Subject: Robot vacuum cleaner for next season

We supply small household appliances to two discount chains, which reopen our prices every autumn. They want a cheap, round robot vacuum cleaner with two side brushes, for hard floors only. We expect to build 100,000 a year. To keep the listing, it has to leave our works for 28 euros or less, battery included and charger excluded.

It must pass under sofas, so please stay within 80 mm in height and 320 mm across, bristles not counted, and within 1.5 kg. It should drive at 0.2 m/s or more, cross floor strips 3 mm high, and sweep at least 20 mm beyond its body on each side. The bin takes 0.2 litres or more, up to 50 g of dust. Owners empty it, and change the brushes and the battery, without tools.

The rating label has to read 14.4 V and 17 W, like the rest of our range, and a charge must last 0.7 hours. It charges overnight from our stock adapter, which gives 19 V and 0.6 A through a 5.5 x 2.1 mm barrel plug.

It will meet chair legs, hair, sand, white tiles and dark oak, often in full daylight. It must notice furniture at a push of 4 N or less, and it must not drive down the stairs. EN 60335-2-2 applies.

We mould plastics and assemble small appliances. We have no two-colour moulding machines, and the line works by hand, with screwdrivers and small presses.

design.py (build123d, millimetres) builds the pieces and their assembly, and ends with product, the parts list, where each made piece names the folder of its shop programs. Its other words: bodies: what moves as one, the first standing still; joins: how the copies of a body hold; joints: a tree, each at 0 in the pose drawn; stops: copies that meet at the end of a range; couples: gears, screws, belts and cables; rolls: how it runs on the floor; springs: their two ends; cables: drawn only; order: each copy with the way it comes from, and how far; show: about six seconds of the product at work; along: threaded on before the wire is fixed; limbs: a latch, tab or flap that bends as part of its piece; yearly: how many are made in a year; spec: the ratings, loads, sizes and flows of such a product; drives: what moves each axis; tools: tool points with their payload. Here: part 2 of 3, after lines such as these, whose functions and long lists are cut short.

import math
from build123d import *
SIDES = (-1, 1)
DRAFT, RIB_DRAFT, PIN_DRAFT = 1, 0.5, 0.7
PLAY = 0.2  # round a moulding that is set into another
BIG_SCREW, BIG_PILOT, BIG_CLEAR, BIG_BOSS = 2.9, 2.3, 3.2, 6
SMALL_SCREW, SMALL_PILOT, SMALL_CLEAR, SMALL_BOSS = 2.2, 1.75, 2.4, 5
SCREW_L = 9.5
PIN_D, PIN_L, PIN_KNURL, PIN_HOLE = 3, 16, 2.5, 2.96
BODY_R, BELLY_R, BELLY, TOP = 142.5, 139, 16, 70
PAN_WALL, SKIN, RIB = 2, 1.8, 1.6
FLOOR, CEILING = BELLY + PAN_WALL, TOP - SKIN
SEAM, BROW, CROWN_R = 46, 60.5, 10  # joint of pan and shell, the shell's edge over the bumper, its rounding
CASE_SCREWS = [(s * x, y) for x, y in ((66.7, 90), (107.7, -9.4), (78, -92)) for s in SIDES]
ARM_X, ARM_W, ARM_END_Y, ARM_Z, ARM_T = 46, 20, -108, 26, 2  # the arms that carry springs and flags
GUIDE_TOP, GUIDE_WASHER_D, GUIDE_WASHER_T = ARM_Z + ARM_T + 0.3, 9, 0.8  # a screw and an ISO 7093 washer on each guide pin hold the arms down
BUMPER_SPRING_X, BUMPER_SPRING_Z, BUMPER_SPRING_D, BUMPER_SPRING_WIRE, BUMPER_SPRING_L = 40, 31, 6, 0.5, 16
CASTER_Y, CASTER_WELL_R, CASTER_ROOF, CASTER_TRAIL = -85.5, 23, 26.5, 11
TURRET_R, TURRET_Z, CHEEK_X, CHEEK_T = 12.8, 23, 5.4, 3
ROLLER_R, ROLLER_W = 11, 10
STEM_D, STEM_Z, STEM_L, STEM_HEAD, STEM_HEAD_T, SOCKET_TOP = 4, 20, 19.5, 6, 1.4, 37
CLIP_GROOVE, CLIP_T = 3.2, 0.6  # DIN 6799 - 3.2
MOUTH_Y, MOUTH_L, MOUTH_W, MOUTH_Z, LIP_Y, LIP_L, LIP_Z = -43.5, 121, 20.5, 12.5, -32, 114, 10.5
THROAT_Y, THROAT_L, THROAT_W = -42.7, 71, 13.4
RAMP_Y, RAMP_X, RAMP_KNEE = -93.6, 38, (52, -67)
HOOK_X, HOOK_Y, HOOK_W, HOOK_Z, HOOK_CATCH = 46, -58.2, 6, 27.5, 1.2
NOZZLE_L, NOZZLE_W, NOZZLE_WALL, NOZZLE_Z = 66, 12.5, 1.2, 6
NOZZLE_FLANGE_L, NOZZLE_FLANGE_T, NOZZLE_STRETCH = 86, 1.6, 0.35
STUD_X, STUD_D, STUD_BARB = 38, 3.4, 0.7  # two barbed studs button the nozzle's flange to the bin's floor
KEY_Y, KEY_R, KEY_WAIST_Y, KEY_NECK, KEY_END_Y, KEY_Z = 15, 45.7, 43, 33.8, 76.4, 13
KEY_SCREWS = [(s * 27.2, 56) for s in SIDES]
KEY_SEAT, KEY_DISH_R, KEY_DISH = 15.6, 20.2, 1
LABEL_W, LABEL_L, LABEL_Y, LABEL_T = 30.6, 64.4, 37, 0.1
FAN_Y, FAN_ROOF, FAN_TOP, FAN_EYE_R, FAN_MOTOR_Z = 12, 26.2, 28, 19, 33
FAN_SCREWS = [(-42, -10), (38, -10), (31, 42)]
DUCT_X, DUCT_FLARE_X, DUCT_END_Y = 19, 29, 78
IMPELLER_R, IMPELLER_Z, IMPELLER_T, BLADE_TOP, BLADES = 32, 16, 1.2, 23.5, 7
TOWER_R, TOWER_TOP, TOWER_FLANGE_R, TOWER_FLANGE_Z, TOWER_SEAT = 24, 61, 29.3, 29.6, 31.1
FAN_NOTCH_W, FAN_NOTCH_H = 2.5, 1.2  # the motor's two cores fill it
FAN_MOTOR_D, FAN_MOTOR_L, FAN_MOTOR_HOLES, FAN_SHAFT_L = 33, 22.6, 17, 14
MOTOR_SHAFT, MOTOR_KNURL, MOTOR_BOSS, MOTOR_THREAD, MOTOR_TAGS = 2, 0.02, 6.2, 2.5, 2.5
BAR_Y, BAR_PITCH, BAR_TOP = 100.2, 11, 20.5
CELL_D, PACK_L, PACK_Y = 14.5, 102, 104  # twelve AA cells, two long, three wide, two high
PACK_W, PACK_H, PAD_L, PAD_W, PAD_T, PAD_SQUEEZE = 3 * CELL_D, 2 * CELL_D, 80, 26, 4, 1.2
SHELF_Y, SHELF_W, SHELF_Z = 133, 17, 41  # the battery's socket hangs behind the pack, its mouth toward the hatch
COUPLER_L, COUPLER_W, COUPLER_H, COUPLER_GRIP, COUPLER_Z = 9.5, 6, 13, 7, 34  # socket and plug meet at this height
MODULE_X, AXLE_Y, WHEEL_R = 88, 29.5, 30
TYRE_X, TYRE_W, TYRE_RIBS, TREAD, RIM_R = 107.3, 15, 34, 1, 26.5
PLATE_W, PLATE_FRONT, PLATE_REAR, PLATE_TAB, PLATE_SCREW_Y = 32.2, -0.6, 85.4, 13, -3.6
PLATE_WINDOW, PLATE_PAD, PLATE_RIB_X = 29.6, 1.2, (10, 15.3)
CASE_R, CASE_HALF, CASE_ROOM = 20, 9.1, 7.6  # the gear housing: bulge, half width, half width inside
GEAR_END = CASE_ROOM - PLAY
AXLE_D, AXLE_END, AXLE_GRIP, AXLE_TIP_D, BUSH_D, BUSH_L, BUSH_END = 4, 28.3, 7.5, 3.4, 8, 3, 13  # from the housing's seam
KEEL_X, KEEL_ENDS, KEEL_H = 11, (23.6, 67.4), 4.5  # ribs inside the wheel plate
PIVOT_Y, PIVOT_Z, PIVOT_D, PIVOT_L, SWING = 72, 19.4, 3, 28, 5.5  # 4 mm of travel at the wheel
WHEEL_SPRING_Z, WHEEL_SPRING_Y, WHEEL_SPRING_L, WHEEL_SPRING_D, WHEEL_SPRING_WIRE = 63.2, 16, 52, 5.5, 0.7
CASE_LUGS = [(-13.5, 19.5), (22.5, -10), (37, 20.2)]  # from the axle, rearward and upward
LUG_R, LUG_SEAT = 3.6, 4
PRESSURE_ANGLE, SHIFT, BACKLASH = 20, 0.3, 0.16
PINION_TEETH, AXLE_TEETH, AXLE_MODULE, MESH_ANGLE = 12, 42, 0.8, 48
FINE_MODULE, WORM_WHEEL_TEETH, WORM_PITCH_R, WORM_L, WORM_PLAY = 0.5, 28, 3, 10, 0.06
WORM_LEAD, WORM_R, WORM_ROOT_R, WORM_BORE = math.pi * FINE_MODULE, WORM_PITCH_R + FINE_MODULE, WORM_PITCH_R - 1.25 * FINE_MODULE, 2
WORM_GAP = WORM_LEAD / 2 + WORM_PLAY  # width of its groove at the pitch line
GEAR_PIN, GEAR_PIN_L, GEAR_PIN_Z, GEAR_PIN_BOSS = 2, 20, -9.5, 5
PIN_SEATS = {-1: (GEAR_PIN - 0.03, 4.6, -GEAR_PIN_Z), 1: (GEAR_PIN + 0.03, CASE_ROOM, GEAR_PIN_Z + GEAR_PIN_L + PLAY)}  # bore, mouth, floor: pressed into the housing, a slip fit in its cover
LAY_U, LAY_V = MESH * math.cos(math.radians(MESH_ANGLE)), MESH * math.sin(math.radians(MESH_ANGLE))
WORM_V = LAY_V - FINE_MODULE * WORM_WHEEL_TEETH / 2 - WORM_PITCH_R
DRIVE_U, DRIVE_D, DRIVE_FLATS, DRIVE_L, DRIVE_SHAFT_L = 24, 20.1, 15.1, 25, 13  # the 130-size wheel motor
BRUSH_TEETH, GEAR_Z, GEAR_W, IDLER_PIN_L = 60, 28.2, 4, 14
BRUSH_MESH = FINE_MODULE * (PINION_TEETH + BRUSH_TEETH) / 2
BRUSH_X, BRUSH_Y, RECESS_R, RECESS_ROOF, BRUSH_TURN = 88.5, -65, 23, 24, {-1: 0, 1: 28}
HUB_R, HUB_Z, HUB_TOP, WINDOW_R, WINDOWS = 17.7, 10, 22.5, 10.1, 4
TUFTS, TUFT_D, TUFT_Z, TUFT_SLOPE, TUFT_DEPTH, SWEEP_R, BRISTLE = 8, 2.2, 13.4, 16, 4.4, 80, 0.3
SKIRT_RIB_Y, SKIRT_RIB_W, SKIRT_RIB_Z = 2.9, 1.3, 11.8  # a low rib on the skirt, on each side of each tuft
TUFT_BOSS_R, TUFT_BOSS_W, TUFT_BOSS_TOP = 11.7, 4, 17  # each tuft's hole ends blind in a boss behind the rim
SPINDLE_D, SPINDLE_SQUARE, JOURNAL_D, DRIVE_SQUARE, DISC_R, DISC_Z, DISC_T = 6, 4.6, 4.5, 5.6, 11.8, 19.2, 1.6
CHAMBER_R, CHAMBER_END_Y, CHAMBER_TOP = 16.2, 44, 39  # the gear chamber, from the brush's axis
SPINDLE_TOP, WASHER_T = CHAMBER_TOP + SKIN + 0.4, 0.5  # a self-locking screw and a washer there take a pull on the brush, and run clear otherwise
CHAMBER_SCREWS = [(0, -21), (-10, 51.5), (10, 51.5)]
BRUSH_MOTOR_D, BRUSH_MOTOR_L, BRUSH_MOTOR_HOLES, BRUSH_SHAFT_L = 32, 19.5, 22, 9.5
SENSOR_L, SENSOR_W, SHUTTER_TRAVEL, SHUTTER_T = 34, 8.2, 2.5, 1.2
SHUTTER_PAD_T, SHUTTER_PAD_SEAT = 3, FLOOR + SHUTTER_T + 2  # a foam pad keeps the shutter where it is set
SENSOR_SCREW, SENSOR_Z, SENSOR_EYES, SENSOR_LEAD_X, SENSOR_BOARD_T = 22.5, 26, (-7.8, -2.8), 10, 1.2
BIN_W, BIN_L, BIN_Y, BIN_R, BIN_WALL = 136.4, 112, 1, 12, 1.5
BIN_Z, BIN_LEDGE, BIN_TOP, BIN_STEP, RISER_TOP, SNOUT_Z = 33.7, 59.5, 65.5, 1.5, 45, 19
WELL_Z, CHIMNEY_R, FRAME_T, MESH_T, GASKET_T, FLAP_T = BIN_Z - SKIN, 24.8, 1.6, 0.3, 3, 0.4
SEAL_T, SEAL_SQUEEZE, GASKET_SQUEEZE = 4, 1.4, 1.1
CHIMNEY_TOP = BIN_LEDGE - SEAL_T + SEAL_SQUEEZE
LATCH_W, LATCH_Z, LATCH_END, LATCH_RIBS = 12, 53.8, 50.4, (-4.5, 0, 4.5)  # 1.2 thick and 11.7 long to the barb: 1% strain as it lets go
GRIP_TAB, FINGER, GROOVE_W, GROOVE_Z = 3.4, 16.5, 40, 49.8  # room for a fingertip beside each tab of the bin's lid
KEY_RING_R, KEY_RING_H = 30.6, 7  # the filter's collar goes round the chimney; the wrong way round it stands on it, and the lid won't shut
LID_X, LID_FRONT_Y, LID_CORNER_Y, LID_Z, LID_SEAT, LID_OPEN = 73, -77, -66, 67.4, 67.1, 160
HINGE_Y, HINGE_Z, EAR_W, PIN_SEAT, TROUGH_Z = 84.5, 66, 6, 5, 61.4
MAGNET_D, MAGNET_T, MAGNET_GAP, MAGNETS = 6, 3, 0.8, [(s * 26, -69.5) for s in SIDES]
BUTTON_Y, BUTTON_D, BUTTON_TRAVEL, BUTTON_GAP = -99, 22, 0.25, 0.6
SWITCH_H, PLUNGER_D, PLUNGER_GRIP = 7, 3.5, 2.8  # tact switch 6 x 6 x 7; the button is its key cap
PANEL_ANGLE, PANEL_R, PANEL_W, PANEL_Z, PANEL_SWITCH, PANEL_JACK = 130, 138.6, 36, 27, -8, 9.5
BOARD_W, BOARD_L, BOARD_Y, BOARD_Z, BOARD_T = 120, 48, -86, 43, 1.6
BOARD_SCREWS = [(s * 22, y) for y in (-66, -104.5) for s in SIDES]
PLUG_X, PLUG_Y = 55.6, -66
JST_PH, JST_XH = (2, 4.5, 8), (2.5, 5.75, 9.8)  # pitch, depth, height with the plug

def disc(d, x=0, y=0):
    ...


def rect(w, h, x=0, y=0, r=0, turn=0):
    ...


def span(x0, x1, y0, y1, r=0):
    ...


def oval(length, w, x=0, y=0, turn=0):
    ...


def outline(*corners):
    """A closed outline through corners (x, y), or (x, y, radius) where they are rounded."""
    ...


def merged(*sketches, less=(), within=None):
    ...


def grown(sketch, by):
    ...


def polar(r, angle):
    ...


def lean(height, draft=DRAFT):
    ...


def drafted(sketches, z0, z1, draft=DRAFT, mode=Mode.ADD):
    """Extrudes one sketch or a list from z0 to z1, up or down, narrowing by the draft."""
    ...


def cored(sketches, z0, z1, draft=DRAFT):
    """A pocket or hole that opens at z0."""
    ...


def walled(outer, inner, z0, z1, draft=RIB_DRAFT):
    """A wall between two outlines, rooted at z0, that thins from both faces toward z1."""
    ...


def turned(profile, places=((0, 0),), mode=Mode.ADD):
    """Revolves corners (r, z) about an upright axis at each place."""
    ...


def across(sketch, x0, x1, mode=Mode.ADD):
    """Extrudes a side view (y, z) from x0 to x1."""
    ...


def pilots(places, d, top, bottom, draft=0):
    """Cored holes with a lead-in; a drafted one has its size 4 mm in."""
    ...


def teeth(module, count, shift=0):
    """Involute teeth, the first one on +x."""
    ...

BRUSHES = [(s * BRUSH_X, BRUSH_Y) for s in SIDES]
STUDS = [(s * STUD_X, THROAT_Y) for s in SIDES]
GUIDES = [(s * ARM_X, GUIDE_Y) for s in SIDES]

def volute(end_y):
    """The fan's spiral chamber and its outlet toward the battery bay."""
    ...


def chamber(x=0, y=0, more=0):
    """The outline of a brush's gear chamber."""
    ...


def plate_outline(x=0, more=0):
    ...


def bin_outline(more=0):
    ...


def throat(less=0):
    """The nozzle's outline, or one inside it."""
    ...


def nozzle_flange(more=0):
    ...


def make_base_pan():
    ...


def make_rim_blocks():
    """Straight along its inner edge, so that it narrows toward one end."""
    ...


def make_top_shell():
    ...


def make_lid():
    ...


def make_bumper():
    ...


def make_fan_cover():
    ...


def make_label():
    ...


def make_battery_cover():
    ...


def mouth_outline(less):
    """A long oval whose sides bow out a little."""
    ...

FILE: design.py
def make_mouth_frame():
    knee_x, knee_y = RAMP_KNEE
    ramp = outline((-RAMP_X, RAMP_Y), (RAMP_X, RAMP_Y), (knee_x, knee_y), (LIP_L / 2, MOUTH_Y - 5), (LIP_L / 2, LIP_Y), (-LIP_L / 2, LIP_Y), (-LIP_L / 2, MOUTH_Y - 5), (-knee_x, knee_y))
    with BuildPart() as frame:
        drafted(merged(ramp, less=[disc(2 * CASTER_WELL_R + 3, 0, CASTER_Y)]), BELLY, MOUTH_Z + 1, 0)
        across(outline((RAMP_Y - 1, BELLY - 1), (HOOK_Y, BELLY - 2), (MOUTH_Y - MOUTH_W / 2, MOUTH_Z + 1), (MOUTH_Y - MOUTH_W / 2, MOUTH_Z), (RAMP_Y - 1, MOUTH_Z)), -70, 70, Mode.SUBTRACT)
        drafted(mouth_outline(0), BELLY, MOUTH_Z, 8)
        drafted(span(-LIP_L / 2, LIP_L / 2, LIP_Y - 1.5, LIP_Y), MOUTH_Z + 1, LIP_Z, 3)
        cored(mouth_outline(2.4), MOUTH_Z, BELLY - 1.3, 20)
        drafted(rect(THROAT_L + 3, THROAT_W + 3, 0, THROAT_Y, 2.9), BELLY, FLOOR + 1)  # spigot
        cored(rect(THROAT_L, THROAT_W, 0, THROAT_Y, 1.5), MOUTH_Z, FLOOR + 1)
        cored(span(-10.4, 10.4, LIP_Y - 1.9, LIP_Y + 1), BELLY, BELLY - 1.4, 0)  # for the fan cover's tab
        cored([rect(HOOK_W + 1, 1.6, s * HOOK_X, HOOK_Y - 0.6) for s in SIDES], BELLY, MOUTH_Z + 1, 0)
        for s in SIDES:  # snap hooks
            with BuildPart(mode=Mode.PRIVATE) as hook:
                across(outline((HOOK_Y + 0.2, BELLY), (HOOK_Y + 1.55, BELLY), (HOOK_Y + 1.1, HOOK_Z + 3), (HOOK_Y + 0.1, HOOK_Z + 3), (HOOK_Y - HOOK_CATCH, HOOK_Z + 0.8), (HOOK_Y - HOOK_CATCH, HOOK_Z + PLAY), (HOOK_Y + 0.02, HOOK_Z + PLAY)), -70, 70)
                drafted(rect(HOOK_W, 8, s * HOOK_X, HOOK_Y), BELLY, HOOK_Z + 3.5, RIB_DRAFT, Mode.INTERSECT)
            add(hook.part)
    return frame.part


def make_nozzle():
    """Stretched over the bin's snout, up to its floor."""
    with BuildPart() as nozzle:
        drafted(throat(), BIN_Z, NOZZLE_Z, RIB_DRAFT)
        fillet(nozzle.faces().sort_by(Axis.Z)[0].edges(), 0.6)
        drafted(nozzle_flange(0.3), BIN_Z, BIN_Z - NOZZLE_FLANGE_T)
        cored(throat(NOZZLE_WALL), BIN_Z, NOZZLE_Z, RIB_DRAFT)
        r, catch = STUD_D / 2 + 0.05, BIN_Z + BIN_WALL + 0.05  # each stud plugs its hole
        turned([(0, BIN_Z), (r, BIN_Z), (r, catch), (r + STUD_BARB, catch), (r + STUD_BARB, catch + 0.5), (1, catch + 3), (0, catch + 3)], STUDS)
    return nozzle.part


# Drop sensors

def make_shutter():
    end = -SENSOR_L / 2 + 0.1
    with BuildPart() as shutter:
        drafted(span(end - 0.6, SENSOR_L / 2 - 1.6, -4.9, 4.9, 2), FLOOR, FLOOR + SHUTTER_T, 0)
        drafted(span(end, end + 6.4, 0.2 - SENSOR_W / 2, SENSOR_W / 2 - 0.2, 1), FLOOR, BELLY + 0.7, 0)
        drafted(span(1.6, -end - SHUTTER_TRAVEL, 0.2 - SENSOR_W / 2, SENSOR_W / 2 - 0.2, 1), FLOOR, BELLY + 0.4, 0)
        cored(disc(4, end + 3.5), BELLY + 0.7, BELLY + 1.3, 20)
        turned([(0, BELLY - 0.3), (0.9, BELLY - 0.3, 0.4), (1.2, BELLY + 1.3), (0, BELLY + 1.3)], [(end + 3.5, 0)])  # pip for a fingernail, in a dimple
        drafted([rect(0.9, 6, x) for x in (5, 8)], BELLY + 0.4, BELLY + 0.1, 0)
        cored(span(end + 6.4, 1.6, -3.4, 3.4), FLOOR + SHUTTER_T, FLOOR, 0)
    return shutter.part


def make_sensor_holder():
    low = FLOOR + SHUTTER_T + PLAY
    with BuildPart() as holder:
        drafted(oval(2 * SENSOR_SCREW + 6, 9.6), SENSOR_Z, SENSOR_Z + 1.5, 0)
        drafted([rect(35, 1.3, 0, s * 4.15) for s in SIDES], SENSOR_Z, low, RIB_DRAFT)
        drafted(rect(11.8, 8, sum(SENSOR_EYES) / 2), SENSOR_Z, low + 0.6, RIB_DRAFT)
        drafted(rect(14.4, 8, SENSOR_LEAD_X), SENSOR_Z, SHUTTER_PAD_SEAT)
        cored(rect(12, 6.4, SENSOR_LEAD_X, 0, 1), SENSOR_Z + 1.5, SHUTTER_PAD_SEAT + 1.2)
        cored([disc(4, x) for x in SENSOR_EYES], SENSOR_Z + 1.5, low, RIB_DRAFT)
        cored([disc(SMALL_CLEAR, s * SENSOR_SCREW) for s in SIDES], SENSOR_Z + 1.5, SENSOR_Z, 0)
    return holder.part


def shutter_pad_outline():
    return rect(10, 6, r=1)


def make_shutter_pad():
    with BuildPart() as pad:
        extrude(shutter_pad_outline(), SHUTTER_PAD_T)
    return pad.part


def make_sensor_board():
    with BuildPart() as board:
        extrude(oval(2 * SENSOR_SCREW + 6, 9.6), SENSOR_BOARD_T)
        cored([disc(SMALL_CLEAR, s * SENSOR_SCREW) for s in SIDES], 0, SENSOR_BOARD_T, 0)
    return board.part


# Caster

def make_caster_fork():
    cheek = merged(disc(13, -CASTER_TRAIL, ROLLER_R), outline((-CASTER_TRAIL - 6.4, ROLLER_R + 1), (-CASTER_TRAIL + 2.4, ROLLER_R - 6), (9, TURRET_Z - 7, 6), (9.3, TURRET_Z + 2.2), (-12, TURRET_Z + 2.2), (-CASTER_TRAIL - 3, TURRET_Z - 3.5, 3)))
    with BuildPart() as cheeks:
        across(cheek, -12, 12)
        drafted([span(s * CHEEK_X, s * (CHEEK_X + CHEEK_T), -25, 25) for s in SIDES], TURRET_Z + 2.2, 0, RIB_DRAFT, Mode.INTERSECT)
    with BuildPart() as fork:
        turned([(0, STEM_Z), (3.5, STEM_Z), (3.6, TURRET_Z), (TURRET_R, TURRET_Z), (TURRET_R, TURRET_Z + 2.2), (4, TURRET_Z + 2.2), (3.9, CASTER_ROOF - 0.05), (0, CASTER_ROOF - 0.05)])
        add(cheeks.part)
        drafted(rect(2 * CHEEK_X + 2, 1.6, 0, 6.4), TURRET_Z, TURRET_Z - 6)  # ties the cheeks
        pilots([(0, 0)], STEM_D - 0.06, STEM_Z, CASTER_ROOF)
        across(disc(PIN_HOLE, -CASTER_TRAIL, ROLLER_R), -12, 12, Mode.SUBTRACT)
    return fork.part


def make_roller():
    half, bore = ROLLER_W / 2, PIN_D / 2 + 0.1
    side = [(bore, half + 0.3), (3.3, half + 0.3), (3.4, 0.9), (ROLLER_R - 2.1, 0.9), (ROLLER_R - 2, half), (ROLLER_R - 0.25, half, 1.2)]
    with BuildPart() as roller:
        turned([*side, (ROLLER_R, 0), *[(c[0], -c[1], *c[2:]) for c in side[::-1]]])
    return roller.part


def pin_profile():
    r = PIN_D / 2
    return [(0, 0), (r - 0.3, 0), (r, 0.3), (r, PIN_L - 0.3), (r - 0.3, PIN_L), (0, PIN_L)]


def make_knurled_pin():
    """Knurled at its lower end."""
    with BuildPart() as pin:
        turned(pin_profile())
    return pin.part


def stem_profile():
    r = STEM_D / 2
    return [(0, -STEM_HEAD_T), (STEM_HEAD / 2 - 0.4, -STEM_HEAD_T), (STEM_HEAD / 2, 0.4 - STEM_HEAD_T), (STEM_HEAD / 2, 0), (r, 0), (r, STEM_L - 0.4), (r - 0.4, STEM_L), (0, STEM_L)]


STEM_GROOVE = SOCKET_TOP + 0.4 - STEM_Z


def make_caster_stem():
    with BuildPart() as stem:
        turned(stem_profile())
        turned([(CLIP_GROOVE / 2, STEM_GROOVE), (STEM_D, STEM_GROOVE), (STEM_D, STEM_GROOVE + CLIP_T + 0.05), (CLIP_GROOVE / 2, STEM_GROOVE + CLIP_T + 0.05)], mode=Mode.SUBTRACT)
    return stem.part


# Wheel module. The gear housing lies flat, the axle at its origin: x rearward, y upward, z along the axle

PIVOT = (PIVOT_Y - AXLE_Y, PIVOT_Z - WHEEL_R)
HORN = (WHEEL_SPRING_Y + WHEEL_SPRING_L - AXLE_Y, WHEEL_SPRING_Z - WHEEL_R)


def make_wheel_plate():
    pad_w, top = 2 * CASE_HALF + 0.4, BELLY + SKIN
    pads = [(PLATE_FRONT + 1.5, AXLE_Y - PLATE_WINDOW / 2 + 2), (AXLE_Y + PLATE_WINDOW / 2 - 2, PLATE_REAR - 1.3)]
    with BuildPart() as plate:
        drafted(plate_outline(), top, BELLY)
        drafted([span(-pad_w / 2 - 0.4, pad_w / 2 + 0.4, *ends, 2) for ends in pads], BELLY, BELLY - PLATE_PAD, 25)
        cored(span(-pad_w / 2, pad_w / 2, AXLE_Y, PLATE_REAR - 5), top, BELLY + 0.4, 0)
        with BuildPart(mode=Mode.PRIVATE) as ribs:  # guard ribs with a small barrel between them
            drafted([rect(1.3, 30, s * x, AXLE_Y) for s in SIDES for x in PLATE_RIB_X], BELLY, BELLY - 4, 2)
            across(disc(36, AXLE_Y, BELLY + 15), -PLATE_W, PLATE_W, Mode.INTERSECT)
        add(ribs.part)
        for s in SIDES:
            across(merged(disc(13, AXLE_Y, BELLY + 5), within=span(0, 60, 0, BELLY)), s * PLATE_RIB_X[0], s * PLATE_RIB_X[1])
        across(merged(rect(PLATE_WINDOW, 10, AXLE_Y, BELLY), disc(2 * CASE_R + 0.6, AXLE_Y, WHEEL_R)), -pad_w / 2 - 0.1, pad_w / 2 + 0.1, Mode.SUBTRACT)
        across(outline((PLATE_REAR - 1.6, top), (PLATE_REAR - 1.6, FLOOR + 1.5), (PLATE_REAR + 3, FLOOR + 1.5), (PLATE_REAR + 3, FLOOR + PLAY), (PLATE_REAR, FLOOR + PLAY), (PLATE_REAR, top)), -6, 6)  # tongue
        drafted([span(s * KEEL_X - 0.7, s * KEEL_X + 0.7, *KEEL_ENDS) for s in SIDES], top, top + KEEL_H)
        turned([(0, BELLY), (3.1, BELLY), (3, BELLY + 0.6), (BIG_CLEAR / 2, BELLY + 0.6), (BIG_CLEAR / 2, top), (0, top)], [(0, PLATE_SCREW_Y)], Mode.SUBTRACT)
    return plate.part


def gear_housing(side):
    """The half on that side of the seam, without its screw holes."""
    wall = CASE_HALF - CASE_ROOM
    motor_r, motor_end = DRIVE_D / 2 + 0.05, DRIVE_U + DRIVE_L + PLAY
    lugs = [Pos(*p) * Rot(Z=toward) * oval(2 * LUG_R + 8, 2 * LUG_R, 4) for p, toward in zip(CASE_LUGS, (-55, 125, -90))] + [oval(15.6, 5.6, PIVOT[0], PIVOT[1] + 5, 90)]
    body = merged(disc(2 * CASE_R), disc(20.4, LAY_U, LAY_V), span(12, motor_end + wall, WORM_V - motor_r - wall, WORM_V + motor_r + wall, 1.5), *lugs)
    gears = merged(disc(2 * (CASE_R - wall)), disc(17.4, LAY_U, LAY_V), span(9, DRIVE_U - wall, WORM_V - 4.4, LAY_V))
    motor = span(DRIVE_U, motor_end, WORM_V - motor_r, WORM_V + motor_r)
    pin_bore, pin_mouth, pin_floor = PIN_SEATS[side]
    with BuildPart() as half:
        drafted(body, 0, side * CASE_HALF, 0.75)
        drafted(disc(BUSH_D + 3.6), side * CASE_ROOM, side * BUSH_END)
        drafted(outline((HORN[0] - 3, CASE_LUGS[2][1] + 2.6), (HORN[0], HORN[1] - 3), (HORN[0], HORN[1] + 2.4, 1), (HORN[0] + 5.6, HORN[1] + 2.4, 2), (HORN[0] + 9, WORM_V + motor_r + 1), (HORN[0] + 1.6, WORM_V + motor_r + 1), (HORN[0] + 1.6, CASE_LUGS[2][1] + 2.6)), 0, side * 1.6, 0)  # horn for the spring
        cored([gears, oval(7, 2.4, DRIVE_U - 3, -3.2, 90)], 0, side * CASE_ROOM, 0.75)
        cored(motor, 0, side * CASE_ROOM, RIB_DRAFT)
        extrude(Plane.YZ.offset(DRIVE_U - wall - 1) * disc(MOTOR_BOSS + 0.1, WORM_V), wall + 2, mode=Mode.SUBTRACT)
        cored(span(motor_end - 1, motor_end + 4, WORM_V - 8, WORM_V + 8), 0, side * 3.4)  # for the motor's terminals
        cored(disc(2, HORN[0] + 2.3, HORN[1]), 0, side * 1.6, 0)
        pilots([(0, 0)], BUSH_D - 0.08, side * CASE_ROOM, side * (CASE_ROOM + BUSH_L))  # the bush lies between this shoulder and the gear
        cored(disc(AXLE_D + 1.4), side * BUSH_END, side * CASE_ROOM)
        cored(disc(PIVOT_D + 0.16, *PIVOT), 0, side * CASE_HALF, 0)
        cored(disc(PIVOT_D + 0.6, *PIVOT), 0, side * (CASE_HALF - 3))  # the pin bears near the outer face
        drafted(disc(GEAR_PIN_BOSS, LAY_U, LAY_V), side * CASE_ROOM, side * (pin_floor + 1))  # bosses for the worm wheel's pin
        if pin_mouth < CASE_ROOM:
            drafted(disc(GEAR_PIN_BOSS, LAY_U, LAY_V), side * CASE_ROOM, side * pin_mouth)
        pilots([(LAY_U, LAY_V)], pin_bore, side * pin_mouth, side * pin_floor)
    return half.part


def make_gear_housing():
    with BuildPart() as half:
        add(gear_housing(-1))
        drafted([disc(4.2, *p) for p in CASE_LUGS], 0, 1.2, 0)  # spigots
        pilots(CASE_LUGS, SMALL_PILOT, 1.2, LUG_SEAT - SCREW_L)
        cored([disc(3.4, *p) for p in CASE_LUGS], -CASE_HALF, LUG_SEAT - SCREW_L)
    return half.part


def make_gear_housing_cover():
    with BuildPart() as half:
        add(gear_housing(1))
        cored([disc(4.3, *p) for p in CASE_LUGS], 0, 1.4, 0)
        cored([disc(SMALL_CLEAR + 0.2, *p) for p in CASE_LUGS], 0, LUG_SEAT)
        cored([disc(4.8, *p) for p in CASE_LUGS], CASE_HALF, LUG_SEAT)
    return half.part


def make_axle_gear():
    end = GEAR_END
    with BuildPart() as gear:
        drafted(teeth(AXLE_MODULE, AXLE_TEETH, -SHIFT), 3.9, end - 0.3, 0)
        cored(disc(27), 3.9, 5.2, 0)
        drafted(disc(8.4), 5.2, -end)
        drafted(disc(8.4), 5.2, end)
        pilots([(0, 0)], AXLE_D - 0.06, end, end - AXLE_GRIP)
        turned([(0, -end), (2.6, -end), (2.3, end - AXLE_GRIP - 0.4), (AXLE_D / 2 - 0.03, end - AXLE_GRIP), (0, end - AXLE_GRIP)], mode=Mode.SUBTRACT)
    return gear.part


def make_worm_wheel():
    """Worm wheel and pinion in one."""
    hub_end = PLAY - PIN_SEATS[-1][1]
    with BuildPart() as gear:
        drafted(teeth(FINE_MODULE, WORM_WHEEL_TEETH), -1.8, 1.8, 0)
        drafted(teeth(AXLE_MODULE, PINION_TEETH, SHIFT), 1.8, GEAR_END, 0)
        drafted(disc(GEAR_PIN_BOSS), -1.8, hub_end, RIB_DRAFT)
        pilots([(0, 0)], GEAR_PIN + 0.12, hub_end, GEAR_END)
    return gear.part


def make_worm():
    """Single start, right-handed, module 0.5."""
    def half_gap(r):
        return WORM_GAP / 2 + (r - WORM_PITCH_R) * math.tan(math.radians(PRESSURE_ANGLE))

    with BuildPart() as groove:
        section = outline(*[(r, s * half_gap(r)) for r, s in ((WORM_ROOT_R, -1), (WORM_R + 0.2, -1), (WORM_R + 0.2, 1), (WORM_ROOT_R, 1))])
        sweep(Plane.XZ * section, Edge.make_helix(WORM_LEAD, WORM_LEAD, WORM_PITCH_R), is_frenet=True)
    with BuildPart() as worm:
        Cylinder(WORM_R, WORM_L)
        for k in range(-4, 4):
            add(groove.part.moved(Pos(0, 0, k * WORM_LEAD)), mode=Mode.SUBTRACT)
        Cylinder(WORM_BORE / 2, WORM_L, mode=Mode.SUBTRACT)
    return worm.part


def axle_profile():
    r = AXLE_D / 2
    tip, shoulder = AXLE_TIP_D / 2, AXLE_END - AXLE_GRIP
    return [(0, -BUSH_END), (r - 0.5, -BUSH_END), (r, 0.5 - BUSH_END), (r, shoulder - 0.2), (tip, shoulder + 0.3), (tip, AXLE_END - 0.4), (tip - 0.3, AXLE_END), (0, AXLE_END)]


def make_axle():
    """Knurled under the gear and the wheel, whose thinner seat passes the bush."""
    with BuildPart() as axle:
        turned(axle_profile())
    return axle.part


WHEEL_BOSS, WHEEL_SEAT = MODULE_X + BUSH_END + 0.5 - TYRE_X, MODULE_X + AXLE_END - TYRE_X


def make_wheel():
    """Its inner face looks down; the tyre begins at z = 0."""
    with BuildPart() as wheel:
        turned([(0, WHEEL_BOSS), (4.2, WHEEL_BOSS), (4.4, -2.2), (RIM_R + 1.6, -1.1), (RIM_R + 1.6, 0), (RIM_R, 0), (RIM_R - lean(TYRE_W, 0.8), TYRE_W), (RIM_R - 1.4, TYRE_W), (RIM_R - 1.6, 0.4), (4.5, -0.6), (4.3, WHEEL_SEAT), (0, WHEEL_SEAT)])
        drafted([Rot(Z=60 * k) * span(3.5, RIM_R - 0.8, -0.6, 0.6) for k in range(6)], -0.9, WHEEL_SEAT - 1, 0.75)
        pilots([(0, 0)], AXLE_TIP_D - 0.04, WHEEL_SEAT - AXLE_GRIP, WHEEL_SEAT)
        cored(disc(AXLE_D + 0.45), WHEEL_BOSS, WHEEL_SEAT - AXLE_GRIP)
    return wheel.part


def make_tyre():
    pitch, root = 360 / TYRE_RIBS, WHEEL_R - TREAD
    tread = outline(*[polar(r, (k + f) * pitch) for k in range(TYRE_RIBS) for r, f in ((root, -0.29), (WHEEL_R, -0.22), (WHEEL_R, 0.22), (root, 0.29))])
    with BuildPart() as tyre:
        drafted(tread, 0, TYRE_W, RIB_DRAFT)
        cored(disc(2 * RIM_R - 1.3), 0, TYRE_W, RIB_DRAFT)  # stretched onto the rim
    return tyre.part


# Side brushes and their drives

def tuft_place(k):
    """From the root of a tuft, x along it."""
    return Rot(Z=360 * k / TUFTS) * Pos(HUB_R, 0, TUFT_Z) * Rot(Y=TUFT_SLOPE) * Pos(-TUFT_DEPTH, 0, 0)


def make_brush_blank():
    """The hub as it leaves the mould."""
    with BuildPart() as hub:
        turned([(0, HUB_Z + 1), (3.6, HUB_Z + 1), (3.8, HUB_Z + 0.3), (5.4, HUB_Z + 0.3), (5.8, HUB_Z + 2), (7.6, HUB_Z + 2), (7.9, HUB_Z + 2.7), (HUB_R - 1.2, HUB_Z), (HUB_R - 0.1, HUB_Z, 0.5), (HUB_R + 0.05, HUB_TOP),
                (HUB_R - 1.15, HUB_TOP), (HUB_R - 1.3, TUFT_BOSS_TOP), (HUB_R - 3.1, TUFT_BOSS_TOP), (HUB_R - 3.2, HUB_Z + 2), (7.9, HUB_Z + 4), (5.4, HUB_Z + 4), (5.3, DISC_Z), (0, DISC_Z)])
        boss_l = HUB_R - 0.6 - TUFT_BOSS_R
        drafted([Rot(Z=360 * k / TUFTS) * oval(boss_l, TUFT_BOSS_W, TUFT_BOSS_R + boss_l / 2) for k in range(TUFTS)], HUB_Z + 2, TUFT_BOSS_TOP, RIB_DRAFT)
        drafted([Rot(Z=360 * k / TUFTS) * rect(1.4, SKIRT_RIB_W, HUB_R - 0.2, s * SKIRT_RIB_Y) for k in range(TUFTS) for s in SIDES], HUB_TOP, SKIRT_RIB_Z, RIB_DRAFT)
        cored(rect(DRIVE_SQUARE + 0.2, DRIVE_SQUARE + 0.2), DISC_Z, HUB_Z + 2.8, RIB_DRAFT)
        windows = [Rot(Z=360 * (k + 0.25) / WINDOWS) for k in range(WINDOWS)]
        cored([turn * rect(3.6, 5.4, WINDOW_R) for turn in windows], HUB_Z, HUB_Z + 5, 0)
        with BuildPart(mode=Mode.PRIVATE) as hook:  # it snaps over the spindle's disc, and its ramp lets go at a pull of 25 N
            root, catch = WINDOW_R + 1.8, DISC_Z + DISC_T + 0.05
            extrude(Plane.XZ * outline((root, HUB_Z + 2), (root + 1.15, HUB_Z + 2), (root + 0.9, HUB_TOP), (root + 0.1, HUB_TOP), (root - 0.55, catch + 0.6), (root - 0.55, catch + 0.3), (root - 0.08, catch)), 3, both=True)
            drafted(rect(8, 4, root), HUB_Z, HUB_TOP, RIB_DRAFT, Mode.INTERSECT)
        add([hook.part.moved(turn) for turn in windows])
    return hub.part


def make_brush_hub():
    with BuildPart() as hub:
        add(make_brush_blank())
        with Locations([tuft_place(k) * Rot(Y=90) for k in range(TUFTS)]):
            Cylinder(TUFT_D / 2, 6, align=(Align.CENTER, Align.CENTER, Align.MIN), mode=Mode.SUBTRACT)
    return hub.part


def make_tuft():
    reach, drop = SWEEP_R - HUB_R - 1, TUFT_Z - 0.4
    length = math.hypot(reach, drop)
    ahead, rise = polar(length, TUFT_SLOPE - math.degrees(math.atan(drop / reach)))
    roots = [(0, 0)] + [polar(r, a + 60 * k) for r, a in ((0.5, 20), (0.9, 45)) for k in range(6)]
    with BuildPart() as tuft:
        across(disc(TUFT_D + 0.09), 0, TUFT_DEPTH + 0.8)
        for y, z in roots:
            with Locations(Plane((TUFT_DEPTH + 0.3, y, z), z_dir=(ahead, 7.8 * y, rise - z))):
                Cylinder(BRISTLE / 2, length, align=(Align.CENTER, Align.CENTER, Align.MIN))
    return tuft.part


def make_brush_spindle():
    with BuildPart() as spindle:
        turned([(0, DISC_Z), (DISC_R - 0.5, DISC_Z), (DISC_R, DISC_Z + 0.6), (DISC_R, DISC_Z + DISC_T), (SPINDLE_D / 2, DISC_Z + DISC_T), (SPINDLE_D / 2 - 0.1, GEAR_Z), (JOURNAL_D / 2, GEAR_Z), (JOURNAL_D / 2, GEAR_Z + GEAR_W), (JOURNAL_D / 2 - 0.1, SPINDLE_TOP), (0, SPINDLE_TOP)])
        drafted(rect(SPINDLE_SQUARE, SPINDLE_SQUARE, r=1), GEAR_Z, GEAR_Z + GEAR_W, 0)
        pilots([(0, 0)], SMALL_PILOT, SPINDLE_TOP, SPINDLE_TOP - SCREW_L - 0.4, PIN_DRAFT)
        drafted(rect(DRIVE_SQUARE, DRIVE_SQUARE, r=0.6), DISC_Z, HUB_Z + 4, RIB_DRAFT)
        cored(disc(2.8), HUB_Z + 4, GEAR_Z - 0.5)
    return spindle.part


def make_brush_gear():
    with BuildPart() as gear:
        drafted(teeth(FINE_MODULE, BRUSH_TEETH, -SHIFT), GEAR_Z, GEAR_Z + GEAR_W - 0.6, 0)
        cored(disc(24), GEAR_Z + GEAR_W, GEAR_Z + SKIN, 0)
        drafted(disc(9), GEAR_Z, GEAR_Z + GEAR_W, 0)
        cored(rect(SPINDLE_SQUARE - 0.05, SPINDLE_SQUARE - 0.05, r=1), GEAR_Z, GEAR_Z + GEAR_W, 0)
    return gear.part


def make_brush_idler():
    """Wheel and pinion in one."""
    low = GEAR_Z + GEAR_W + 0.4
    with BuildPart() as gear:
        drafted(teeth(FINE_MODULE, PINION_TEETH, SHIFT), GEAR_Z - 0.1, low, 0)
        drafted(teeth(FINE_MODULE, BRUSH_TEETH, -SHIFT), low, low + 3, 0)
        cored(merged(disc(24), less=[disc(6)]), low + 3, low + SKIN, 0)
        pilots([(0, 0)], GEAR_PIN + 0.15, low + 3, GEAR_Z - 0.1)
    return gear.part


def make_motor_pinion():
    with BuildPart() as gear:
        drafted(teeth(FINE_MODULE, PINION_TEETH, SHIFT), GEAR_Z + GEAR_W - 0.4, GEAR_Z + 2 * GEAR_W + 0.4, 0)
        pilots([(0, 0)], MOTOR_SHAFT - MOTOR_KNURL, GEAR_Z + 2 * GEAR_W + 0.4, GEAR_Z)
    return gear.part


def make_brush_gear_cover():
    motor_y, low = 2 * BRUSH_MESH, GEAR_Z + GEAR_W + 3.8
    with BuildPart() as cover:
        ears = [disc(6.4, *CHAMBER_SCREWS[0]), span(-3.2, 3.2, CHAMBER_SCREWS[0][1], 0), span(-13.2, 13.2, motor_y, CHAMBER_SCREWS[1][1] + 3.2, 3)]
        drafted(merged(chamber(more=RIB - 0.2), *ears), CHAMBER_TOP, CHAMBER_TOP + SKIN, 0)
        walled(chamber(), chamber(more=-1.1), CHAMBER_TOP, CHAMBER_TOP - 1.5, 0)  # lap
        drafted([disc(7.8), disc(5, 0, BRUSH_MESH)], CHAMBER_TOP, low)
        pilots([(0, 0)], JOURNAL_D + 0.05, low, CHAMBER_TOP + SKIN)
        pilots([(0, BRUSH_MESH)], GEAR_PIN + 0.02, low, CHAMBER_TOP + 0.3)
        cored([disc(MOTOR_BOSS + 0.1, 0, motor_y)] + [disc(MOTOR_THREAD + 0.2, s * BRUSH_MOTOR_HOLES / 2, motor_y) for s in SIDES] + [disc(SMALL_CLEAR, *p) for p in CHAMBER_SCREWS], CHAMBER_TOP + SKIN, CHAMBER_TOP, 0)
    return cover.part


# Fan

def fan_ear(x, y):
    turn = math.degrees(math.atan2(y - FAN_Y, x))
    return Pos(x, y) * Rot(Z=turn) * oval(13, 6, -3.5)


def make_fan_housing():
    collar_r = TOWER_R - 1.5
    with BuildPart() as housing:
        drafted(merged(grown(volute(DUCT_END_Y), RIB), within=span(-60, 60, -40, DUCT_END_Y)), FAN_TOP, FLOOR)
        drafted([fan_ear(*p) for p in FAN_SCREWS], FAN_ROOF, FAN_TOP, 0)
        cored(volute(DUCT_END_Y + 5), FLOOR, FAN_ROOF)
        turned([(0, FAN_TOP), (collar_r - 0.06, FAN_TOP), (collar_r - 0.12, FAN_TOP + 4), (0, FAN_TOP + 4)], [(0, FAN_Y)])
        turned([(0, FAN_ROOF), (FAN_EYE_R + 0.1, FAN_ROOF), (FAN_EYE_R, FAN_TOP), (collar_r - 1.4, FAN_TOP + 1), (collar_r - 1.3, FAN_TOP + 4), (0, FAN_TOP + 4)], [(0, FAN_Y)], Mode.SUBTRACT)
        cored(span(collar_r - 2.6, collar_r + 2, FAN_Y - 2, FAN_Y + 2), FAN_TOP + 4, FAN_TOP)  # for the motor's leads
        drafted(disc(24, 0, FAN_Y), FAN_MOTOR_Z - SKIN, FAN_MOTOR_Z, 0)  # the motor's seat, on four spokes
        with BuildPart(mode=Mode.PRIVATE) as spoke:
            extrude(Plane.XZ * outline((11, FAN_MOTOR_Z), (11, FAN_MOTOR_Z - SKIN), (FAN_EYE_R - 1, FAN_TOP - 1), (collar_r - 0.8, FAN_TOP - 1), (collar_r - 0.8, FAN_TOP + 3.5), (17.5, FAN_MOTOR_Z)), 2, both=True)
            drafted(rect(60, 1.8), FAN_ROOF, FAN_MOTOR_Z, RIB_DRAFT, Mode.INTERSECT)
        add([spoke.part.moved(Pos(0, FAN_Y) * Rot(Z=45 + 90 * k)) for k in range(4)])
        cored([disc(MOTOR_BOSS + 0.1, 0, FAN_Y)] + [disc(MOTOR_THREAD + 0.2, s * FAN_MOTOR_HOLES / 2, FAN_Y) for s in SIDES], FAN_MOTOR_Z, FAN_MOTOR_Z - SKIN, 0)
        cored([disc(SMALL_CLEAR, *p) for p in FAN_SCREWS], FAN_TOP, FAN_ROOF, 0)
    return housing.part

def make_impeller():
    """Backward-curved blades; it turns clockwise, seen from above."""
    with BuildSketch() as blade:
        with BuildLine():
            ThreePointArc(polar(17, 0), polar(24.5, 26), polar(IMPELLER_R - 0.8, 47))
        trace(line_width=1.2)
    with BuildPart() as impeller:
        turned([(0, IMPELLER_Z), (IMPELLER_R, IMPELLER_Z), (IMPELLER_R, IMPELLER_Z + IMPELLER_T), (3.1, IMPELLER_Z + IMPELLER_T, 1.5), (2.9, FAN_MOTOR_Z - 5), (0, FAN_MOTOR_Z - 5)])
        drafted([Rot(Z=360 * k / BLADES) * blade.sketch for k in range(BLADES)], IMPELLER_Z + IMPELLER_T, BLADE_TOP)
        pilots([(0, 0)], MOTOR_SHAFT - MOTOR_KNURL, FAN_MOTOR_Z - 5, IMPELLER_Z)
    return impeller.part


def make_impeller_shroud():
    with BuildPart() as shroud:
        turned([(15.6, BLADE_TOP - 1), (16.7, BLADE_TOP - 1), (16.8, BLADE_TOP), (IMPELLER_R, BLADE_TOP), (IMPELLER_R, BLADE_TOP + IMPELLER_T), (18.2, BLADE_TOP + IMPELLER_T), (18.1, FAN_ROOF + 0.2), (17, FAN_ROOF + 0.2), (16.9, BLADE_TOP + IMPELLER_T), (15.7, BLADE_TOP + 0.6)])
    return shroud.part


def make_fan_grille():
    with BuildPart() as grille:
        drop = lean(TOWER_TOP - FAN_TOP, 0.75)
        turned([(TOWER_R - 1.5, FAN_TOP), (TOWER_R - 0.1, FAN_TOP), (TOWER_R, TOWER_FLANGE_Z), (TOWER_FLANGE_R, TOWER_FLANGE_Z), (TOWER_FLANGE_R, TOWER_SEAT), (TOWER_R, TOWER_SEAT), (TOWER_R - drop, TOWER_TOP, 1.5), (0, TOWER_TOP), (0, TOWER_TOP - 1.5), (TOWER_R - 1.5 - drop, TOWER_TOP - 1.5)])
        slots = merged(*[rect(3, 60, 4.6 * k) for k in range(-4, 5)], less=[rect(60, 1.6)], within=disc(2 * TOWER_R - 5.6))
        cored(slots, TOWER_TOP, TOWER_TOP - 1.5, 0)
        cored(rect(5, FAN_NOTCH_W, TOWER_R - 0.5), FAN_TOP, FAN_TOP + FAN_NOTCH_H, 0)  # for the motor's leads
    return grille.part


def seal_outline():
    return merged(disc(2 * TOWER_FLANGE_R - 1), less=[disc(2 * TOWER_R + 0.6)])


def make_fan_seal():
    with BuildPart() as seal:
        extrude(seal_outline(), SEAL_T)
    return seal.part


# Bin and filter

def make_bin():
    floor = BIN_Z + BIN_WALL
    with BuildPart() as tub:
        drafted(bin_outline(), BIN_TOP, BIN_LEDGE - BIN_WALL)
        drafted(bin_outline(-BIN_STEP), BIN_LEDGE, BIN_Z)
        rim = BIN_L / 2 - lean(BIN_TOP - BIN_LEDGE + BIN_WALL)
        drafted([span(x - 0.7, x + 0.7, BIN_Y + s * (rim - 2), BIN_Y + s * rim) for x in LATCH_RIBS for s in SIDES], BIN_LEDGE - BIN_WALL, LATCH_Z + PLAY, RIB_DRAFT)  # the latches catch under these
        cored(bin_outline(-BIN_WALL), BIN_TOP, BIN_LEDGE, RIB_DRAFT)
        cored(bin_outline(-BIN_WALL - BIN_STEP), BIN_LEDGE, floor)
        drafted(disc(2 * (CHIMNEY_R + BIN_WALL), 0, FAN_Y), floor, CHIMNEY_TOP, 0.75)
        cored(disc(2 * CHIMNEY_R, 0, FAN_Y), BIN_Z, BIN_LEDGE, 0.75)
        drafted(merged(throat(0.9), span(-26, 26, THROAT_Y - 7.8, THROAT_Y)), floor, RISER_TOP, RIB_DRAFT)
        drafted(throat(NOZZLE_WALL - NOZZLE_STRETCH), BIN_Z, SNOUT_Z + 2, RIB_DRAFT)
        drafted(throat(NOZZLE_WALL - NOZZLE_STRETCH + lean(BIN_Z - SNOUT_Z - 2, RIB_DRAFT)), SNOUT_Z + 2, SNOUT_Z, 12)  # lead-in
        cored([disc(STUD_D, *p) for p in STUDS], floor, BIN_Z, 0)
        cored(throat(NOZZLE_WALL + 1), RISER_TOP, SNOUT_Z, RIB_DRAFT)
    return tub.part


def make_bin_lid():
    press_z = BIN_LEDGE + FRAME_T + GASKET_T - GASKET_SQUEEZE
    with BuildPart() as lid:
        drafted(bin_outline(), BIN_TOP, BIN_TOP + BIN_WALL, 0)
        walled(bin_outline(-BIN_WALL - 0.25), bin_outline(-BIN_WALL - 1.8), BIN_TOP, press_z)
        drafted([span(-15, 15, BIN_Y + s * (BIN_L / 2 - 2), BIN_Y + s * (BIN_L / 2 + GRIP_TAB), 1) for s in SIDES], BIN_TOP, BIN_TOP + BIN_WALL, 0)  # for the fingers
        cored([rect(LATCH_W + 1, 1.4, 0, BIN_Y + s * (BIN_L / 2 - 0.3)) for s in SIDES], BIN_TOP + BIN_WALL, BIN_TOP, 0)
        with BuildPart(mode=Mode.PRIVATE) as latch:  # a finger pulls its end out
            across(outline((0.4, BIN_TOP), (2.2, BIN_TOP), (1.6, BIN_TOP - 0.7, 1.2), (1.42, LATCH_END), (0.35, LATCH_END), (0.3, LATCH_Z - 2.5), (-0.9, LATCH_Z - 0.5), (-0.9, LATCH_Z), (0.24, LATCH_Z)), -LATCH_W, LATCH_W)
            drafted(rect(LATCH_W, 8), BIN_TOP, LATCH_END, RIB_DRAFT, Mode.INTERSECT)
        add([latch.part.moved(Pos(0, BIN_Y) * Rot(Z=turn) * Pos(0, BIN_L / 2)) for turn in (0, 180)])
        drafted([Pos(0, FAN_Y) * Rot(Z=45 + 90 * k) * rect(5, 1.3, CHIMNEY_R + 2.6) for k in range(4)], BIN_TOP, BIN_LEDGE + FRAME_T + MESH_T + 0.1, RIB_DRAFT)  # they keep the filter on the chimney
    return lid.part


def make_filter_frame():
    with BuildPart() as frame:
        drafted(bin_outline(-BIN_WALL - PLAY), BIN_LEDGE, BIN_LEDGE + FRAME_T, 0)
        bars = [rect(3, BIN_L, x, BIN_Y) for x in (-40, 0, 40)] + [rect(BIN_W, 3, 0, y) for y in (-26, FAN_Y)] + [disc(2 * KEY_RING_R + 2, 0, FAN_Y), span(-40, 40, -60, -26), span(-20, 20, FAN_Y, 60)]
        cored([merged(bin_outline(-9.5), less=bars), disc(2 * CHIMNEY_R - 0.6, 0, FAN_Y)], BIN_LEDGE + FRAME_T, BIN_LEDGE, 0)
        walled(disc(2 * KEY_RING_R, 0, FAN_Y), disc(2 * KEY_RING_R - 2.8, 0, FAN_Y), BIN_LEDGE, BIN_LEDGE - KEY_RING_H, DRAFT)
    return frame.part


def mesh_outline():
    return merged(bin_outline(-6), less=[disc(2 * CHIMNEY_R + 1, 0, FAN_Y)])


def gasket_outline():
    return merged(bin_outline(-BIN_WALL - PLAY), less=[bin_outline(-BIN_WALL - PLAY - 4)])


def flap_outline():
    return outline((-26, -7.7), (26, -7.7), (31.8, -4, 3), (31.8, 5.2, 3), (-31.8, 5.2, 3), (-31.8, -4, 3))


def pad_outline():
    return rect(PAD_L, PAD_W, r=3)


def make_filter_mesh():
    with BuildPart() as mesh:
        extrude(mesh_outline(), MESH_T)
    return mesh.part


def make_lid_gasket():
    with BuildPart() as gasket:
        extrude(gasket_outline(), GASKET_T)
    return gasket.part


def make_flap():
    with BuildPart() as flap:
        extrude(flap_outline(), FLAP_T, dir=(0, 0, 1))
    return flap.part


def make_battery_pad():
    with BuildPart() as pad:
        extrude(pad_outline(), PAD_T)
    return pad.part


def make_main_board():
    with BuildPart() as board:
        extrude(rect(BOARD_W, BOARD_L, r=2), BOARD_T)
        cored([disc(BIG_CLEAR, x, y - BOARD_Y) for x, y in BOARD_SCREWS], 0, BOARD_T, 0)
    return board.part


def coil(d, wire, length):
    with BuildPart() as spring:
        extrude(merged(disc(d), less=[disc(d - 2 * wire)]), length)
    return spring.part


def make_wheel_spring():
    return coil(WHEEL_SPRING_D, WHEEL_SPRING_WIRE, WHEEL_SPRING_L)


def make_bumper_spring():
    return coil(BUMPER_SPRING_D, BUMPER_SPRING_WIRE, BUMPER_SPRING_L)


# Bought parts

FROM_BASE = (Align.CENTER, Align.CENTER, Align.MIN)


def pan_screw(d, length, head, high, point):
    """Pan head with a cross recess."""
    with BuildPart() as screw:
        turned([(0, -length), (d / 2 - point * 0.35, -length), (d / 2, point - length), (d / 2, 0), (head / 2, 0), (head / 2, high * 0.55), (head / 3, high), (0, high)])
        cored(merged(rect(d, 0.22 * d), rect(0.22 * d, d)), high, high * 0.35, 0)
    return screw.part


def dowel(d, length):
    with BuildPart() as pin:
        Cylinder(d / 2, length, align=FROM_BASE)
        chamfer(pin.edges().filter_by(GeomType.CIRCLE), d / 10)
    return pin.part


def can_motor(d, length, flats=None, holes=None):
    """A brushed motor: its face on z = 0, the can below."""
    with BuildPart() as motor:
        Cylinder(d / 2, length, align=(Align.CENTER, Align.CENTER, Align.MAX))
        fillet(motor.edges().filter_by(GeomType.CIRCLE), 0.8)
        if flats:
            Box(d, flats, 2 * length, mode=Mode.INTERSECT)
        drafted(disc(MOTOR_BOSS), 0, 1.5, 0)
        drafted(disc(MOTOR_BOSS), -length, -length - 1.5, 0)
        drafted([rect(0.4, 2, s * d / 3) for s in SIDES], -length, -length - MOTOR_TAGS, 0)
        cored(disc(MOTOR_SHAFT + 0.04), 1.5, -length, 0)
        if holes:
            cored([disc(MOTOR_THREAD, s * holes / 2) for s in SIDES], 0, -4, 0)
    return motor.part


def motor_shaft(can, length, knurled):
    with BuildPart() as shaft:
        drafted(disc(MOTOR_SHAFT), 0.05 - can, length, 0)
        drafted(disc(MOTOR_SHAFT + MOTOR_KNURL), length - knurled, length, 0)  # the knurl's ridges stand higher than this plain band
        chamfer(shaft.edges().group_by(Axis.Z)[-1], 0.2)
    return shaft.part


def make_bush():
    with BuildPart() as bush:
        extrude(merged(disc(BUSH_D), less=[disc(AXLE_D + 0.05)]), BUSH_L)
    return bush.part


def flat_washer(d, hole, thickness):
    with BuildPart() as washer:
        extrude(merged(disc(d), less=[disc(hole)]), thickness)
    return washer.part


def make_clip():
    with BuildPart() as clip:
        extrude(merged(disc(7), less=[disc(CLIP_GROOVE), span(0, 4, -1.35, 1.35)]), CLIP_T)
    return clip.part


def make_battery():
    with BuildPart() as pack:
        across(rect(PACK_W, PACK_H, 0, PACK_H / 2, CELL_D / 2), -PACK_L / 2, PACK_L / 2)
        fillet(pack.edges().filter_by(lambda e: abs(e.center().X) > PACK_L / 2 - 0.1), 1)
    return pack.part


def make_battery_socket():
    """It snaps into its shelf from above; its mouth is at z = 0."""
    shelf, side = SHELF_Z - COUPLER_Z, COUPLER_L / 2
    with BuildPart() as socket:
        drafted(rect(COUPLER_L, COUPLER_W), 0, COUPLER_H, 0)
        drafted(rect(COUPLER_L + 3, COUPLER_W), shelf + SKIN, shelf + SKIN + 1.2, 0)
        for s in SIDES:  # spring barbs under the shelf
            extrude(Plane.XZ * outline((s * (side - 0.1), shelf - 0.05), (s * (side + 0.6), shelf - 0.05), (s * (side - 0.1), shelf - 4)), 1.5, both=True)
        across(outline((0.1 - COUPLER_W / 2, 2), (0.1 - COUPLER_W / 2, 4), (-0.6 - COUPLER_W / 2, 4)), -1.2, 1.2)  # lug for the plug's latch
        cored(rect(COUPLER_L - 1.6, COUPLER_W - 1.6), 0, 6, 0)
    return socket.part


def make_battery_plug():
    front = -COUPLER_W / 2
    with BuildPart() as plug:
        drafted(rect(COUPLER_L, COUPLER_W), 0, -COUPLER_GRIP, 0)
        drafted(rect(COUPLER_L - 1.7, COUPLER_W - 1.7), 0, 5.8, 0)
        across(outline((front + 0.1, -5), (front + 0.1, -3.5), (front - 0.7, -3.5), (front - 0.7, 4.05), (front - 0.1, 4.05), (front - 0.7, 5.6), (front - 1.5, 5.6), (front - 1.5, -5)), -1.5, 1.5)  # latch
    return plug.part


def board_plug(pins, series):
    """A JST socket and its keyed plug, drawn as one"""
    pitch, depth, high = series
    length = pitch * (pins + 1) - 0.1
    with BuildPart() as plug:
        drafted(rect(length, depth), 0, high - 2, 0)
        drafted(rect(length - 0.7, depth - 0.9, 0, 0.3), high - 2, high, 0)
        cored(rect(length - 4.5, 1, 0, -depth / 2), high - 2, 2, 0)
    return plug.part


def make_eye():
    """A 3 mm infrared emitter or phototransistor."""
    with BuildPart() as eye:
        turned([(0, 0), (1.9, 0), (1.9, 1), (1.5, 1), (1.5, 5.2, 1.45), (0, 5.2)])
    return eye.part


def make_gate():
    with BuildPart() as gate:
        drafted(rect(13.6, 6.2), 0, -10.5, 0)
        cored(rect(5, 7), -10.5, -3, 0)
    return gate.part


def make_tact_body():
    with BuildPart() as body:
        drafted(rect(6, 6), 0, 3.5, 0)
        cored(disc(PLUNGER_D + 0.1), 3.5, 3, 0)
        cored(disc(PLUNGER_D + 1.1), 3, 2 - BUTTON_TRAVEL, 0)
    return body.part


def make_tact_plunger():
    with BuildPart() as plunger:
        drafted(disc(PLUNGER_D), 2, SWITCH_H, 0)
        drafted(disc(PLUNGER_D + 1), 2, 3, 0)
    return plunger.part


def make_switch_housing():
    with BuildPart() as housing:
        drafted(rect(15, 10.5, r=0.6), 0, 1.5, 0)
        drafted(rect(13.4, 8.4), 0, -10.5, 0)
        for s in SIDES:  # spring barbs behind the panel
            extrude(Plane.XZ * outline((s * 6.6, -RIB - 0.05), (s * 7.25, -RIB - 0.05), (s * 6.6, -6)), 1.5, both=True)
        drafted([rect(0.5, 2.8, x) for x in (0, 5)], -10.5, -16.5, 0)
        cored(rect(11.6, 7.1), 1.5, -3.5, 0)
    return housing.part


def make_switch_rocker():
    with BuildPart() as rocker:
        extrude(Plane.XZ * outline((-5, -1), (5, -1), (5.2, 1.8), (0, 2.3), (-4.8, 3.9)), 3.5, both=True)
    return rocker.part


def make_jack():
    """Takes a 5.5 x 2.1 barrel plug."""
    with BuildPart() as jack:
        turned([(0, -13), (3.25, -13), (3.25, -8), (4, -8), (4, 0), (5, 0), (5, 2), (2.85, 2), (2.85, -7), (1, -7), (1, 1), (0, 1)])
    return jack.part


def make_jack_nut():
    with BuildPart() as nut:
        with BuildSketch():
            RegularPolygon(6.5, 6, major_radius=False)
            Circle(4, mode=Mode.SUBTRACT)
        extrude(amount=4)
    return nut.part


# Where the pieces stand

FLIP = Rot(X=180)
HAND = {-1: "left", 1: "right"}  # as seen from the front
MODULES = [Location(Plane((s * MODULE_X, AXLE_Y, WHEEL_R), (0, 1, 0), (1, 0, 0))) for s in SIDES]
WHEELS = [Location(Plane((s * TYRE_X, AXLE_Y, WHEEL_R), (0, 0, -1), (s, 0, 0))) for s in SIDES]
DRIVE_MOTORS = [Location(Plane((s * MODULE_X, AXLE_Y + DRIVE_U, WHEEL_R + WORM_V), (0, 0, 1), (0, -1, 0))) for s in SIDES]
WORMS = [Location(Plane((s * MODULE_X, AXLE_Y + LAY_U, WHEEL_R + WORM_V), (0, 0, 1), (0, 1, 0))) for s in SIDES]
AXLE_RATIO, BRUSH_RATIO = AXLE_TEETH / PINION_TEETH, BRUSH_TEETH / PINION_TEETH
AXLE_PHASE = MESH_ANGLE + 180 / AXLE_TEETH + (MESH_ANGLE + 180) / AXLE_RATIO
BRUSH_PLACES = [Pos(s * BRUSH_X, BRUSH_Y) * Rot(Z=BRUSH_TURN[s]) for s in SIDES]
BRUSH_MOTORS = [Pos(x, y + 2 * BRUSH_MESH, CHAMBER_TOP + SKIN) * FLIP for x, y in BRUSHES]
FAN_MOTOR = Pos(0, FAN_Y, FAN_MOTOR_Z) * FLIP
PANEL = Location(Plane((*polar(PANEL_R, PANEL_ANGLE), (SEAM + PANEL_Z) / 2 - 0.05), (*polar(1, PANEL_ANGLE + 90), 0), (*polar(1, PANEL_ANGLE), 0)))
BOARD_TOP, PACK_TOP, FILTER_TOP = BOARD_Z + BOARD_T, BAR_TOP + PACK_H, BIN_LEDGE + FRAME_T
SUPPLY_PLUGS = {"battery": (-PLUG_X, PLUG_Y - 2.2, 90), "switch": (-PLUG_X, PLUG_Y - 12.2, 90)}  # on the main board: x, y, turn
POWER_PLUGS = {
    "jack": (-PLUG_X, PLUG_Y - 20.2, 90), "fan": (PLUG_X, PLUG_Y - 7, -90),
    **{f"{HAND[s]} wheel": (s * PLUG_X, PLUG_Y - 27.5, -90 * s) for s in SIDES}, **{f"{HAND[s]} brush": (s * 46, PLUG_Y, 0) for s in SIDES}}
SENSOR_PLUGS = {"front sensor": (34, BOARD_Y - 20, 0), **{f"{HAND[s]} sensor": (s * 34, PLUG_Y, 0) for s in SIDES}}
PLUGS = {**SUPPLY_PLUGS, **POWER_PLUGS, **SENSOR_PLUGS}
PLUG_PLACES = {name: Pos(x, y, BOARD_TOP) * Rot(Z=turn) for name, (x, y, turn) in PLUGS.items()}
COUPLER = Pos(0, SHELF_Y, COUPLER_Z)
FAN_NOTCH_Z = FAN_TOP + FAN_NOTCH_H / 2


def meshed(turn):
    """How the pinion behind a brush wheel is turned, when that wheel is turned so."""
    return 270 + 180 / PINION_TEETH - BRUSH_RATIO * (turn - 90)


if __name__ == "__main__":
    big_screw = pan_screw(BIG_SCREW, SCREW_L, 5.5, 2.4, 2.3)
    small_screw = pan_screw(SMALL_SCREW, SCREW_L, 4.2, 1.8, 1.8)
    motor_screw = pan_screw(MOTOR_THREAD, 5, 5, 2.1, 0.3)
    wheel_plate, gear_housing_half, gear_housing_cover = make_wheel_plate(), make_gear_housing(), make_gear_housing_cover()
    axle_gear, worm_wheel, worm, axle, wheel, tyre = make_axle_gear(), make_worm_wheel(), make_worm(), make_axle(), make_wheel(), make_tyre()
    wheel_motor, wheel_shaft = can_motor(DRIVE_D, DRIVE_L, flats=DRIVE_FLATS), motor_shaft(DRIVE_L, DRIVE_SHAFT_L, knurled=8)
    brush_motor, brush_shaft = can_motor(BRUSH_MOTOR_D, BRUSH_MOTOR_L, holes=BRUSH_MOTOR_HOLES), motor_shaft(BRUSH_MOTOR_L, BRUSH_SHAFT_L, knurled=5)
    hub, tuft, spindle, brush_gear, idler, pinion, gear_cover = make_brush_hub(), make_tuft(), make_brush_spindle(), make_brush_gear(), make_brush_idler(), make_motor_pinion(), make_brush_gear_cover()
    shutter, holder, shutter_pad, sensor_board, eye, gate = make_shutter(), make_sensor_holder(), make_shutter_pad(), make_sensor_board(), make_eye(), make_gate()
    bush, gear_pin, pivot_pin, idler_pin, knurled_pin, magnet = make_bush(), dowel(GEAR_PIN, GEAR_PIN_L), dowel(PIVOT_D, PIVOT_L), dowel(GEAR_PIN, IDLER_PIN_L), make_knurled_pin(), dowel(MAGNET_D, MAGNET_T)
    wheel_spring, bumper_spring, power_plug, sensor_plug = make_wheel_spring(), make_bumper_spring(), board_plug(2, JST_PH), board_plug(3, JST_PH)
    washer, guide_washer, fan_seal = flat_washer(6, 2.7, WASHER_T), flat_washer(GUIDE_WASHER_D, BIG_CLEAR, GUIDE_WASHER_T), make_fan_seal()
    roller_axis = Pos(0, CASTER_Y - CASTER_TRAIL, ROLLER_R) * Rot(Y=90)
    pin_places = [Pos(s * (LID_X - PIN_SEAT), HINGE_Y, HINGE_Z) * Rot(Y=s * 90) for s in SIDES] + [roller_axis * Pos(0, 0, PIN_L / 2) * FLIP]
    assembly = Compound(children=[
        Location() * make_base_pan(),  # Base pan-1
        Location() * make_top_shell(),  # Top shell-1
        Location() * make_lid(),  # Lid-1
        Location() * make_bumper(),  # Bumper-1
        Location() * make_rim_blocks(),  # Rim blocks-1
        Location() * make_fan_cover(),  # Fan cover-1
        Pos(0, LABEL_Y, KEY_Z + KEY_DISH - LABEL_T) * make_label(),  # Label-1
        Location() * make_battery_cover(),  # Battery cover-1
        Location() * make_mouth_frame(),  # Mouth frame-1
        Location() * make_nozzle(),  # Nozzle-1
        *[Pos(x, y, SEAM - PAN_WALL) * FLIP * big_screw for x, y in CASE_SCREWS],  # Case screw
        *[Pos(x, y, KEY_SEAT) * FLIP * big_screw for x, y in KEY_SCREWS],  # Cover screw
        *[Pos(s * BUMPER_SPRING_X, ARM_END_Y, BUMPER_SPRING_Z) * Rot(X=-90) * bumper_spring for s in SIDES],  # Bumper spring
        *[Pos(x, y, GUIDE_TOP) * guide_washer for x, y in GUIDES],  # Bumper washer
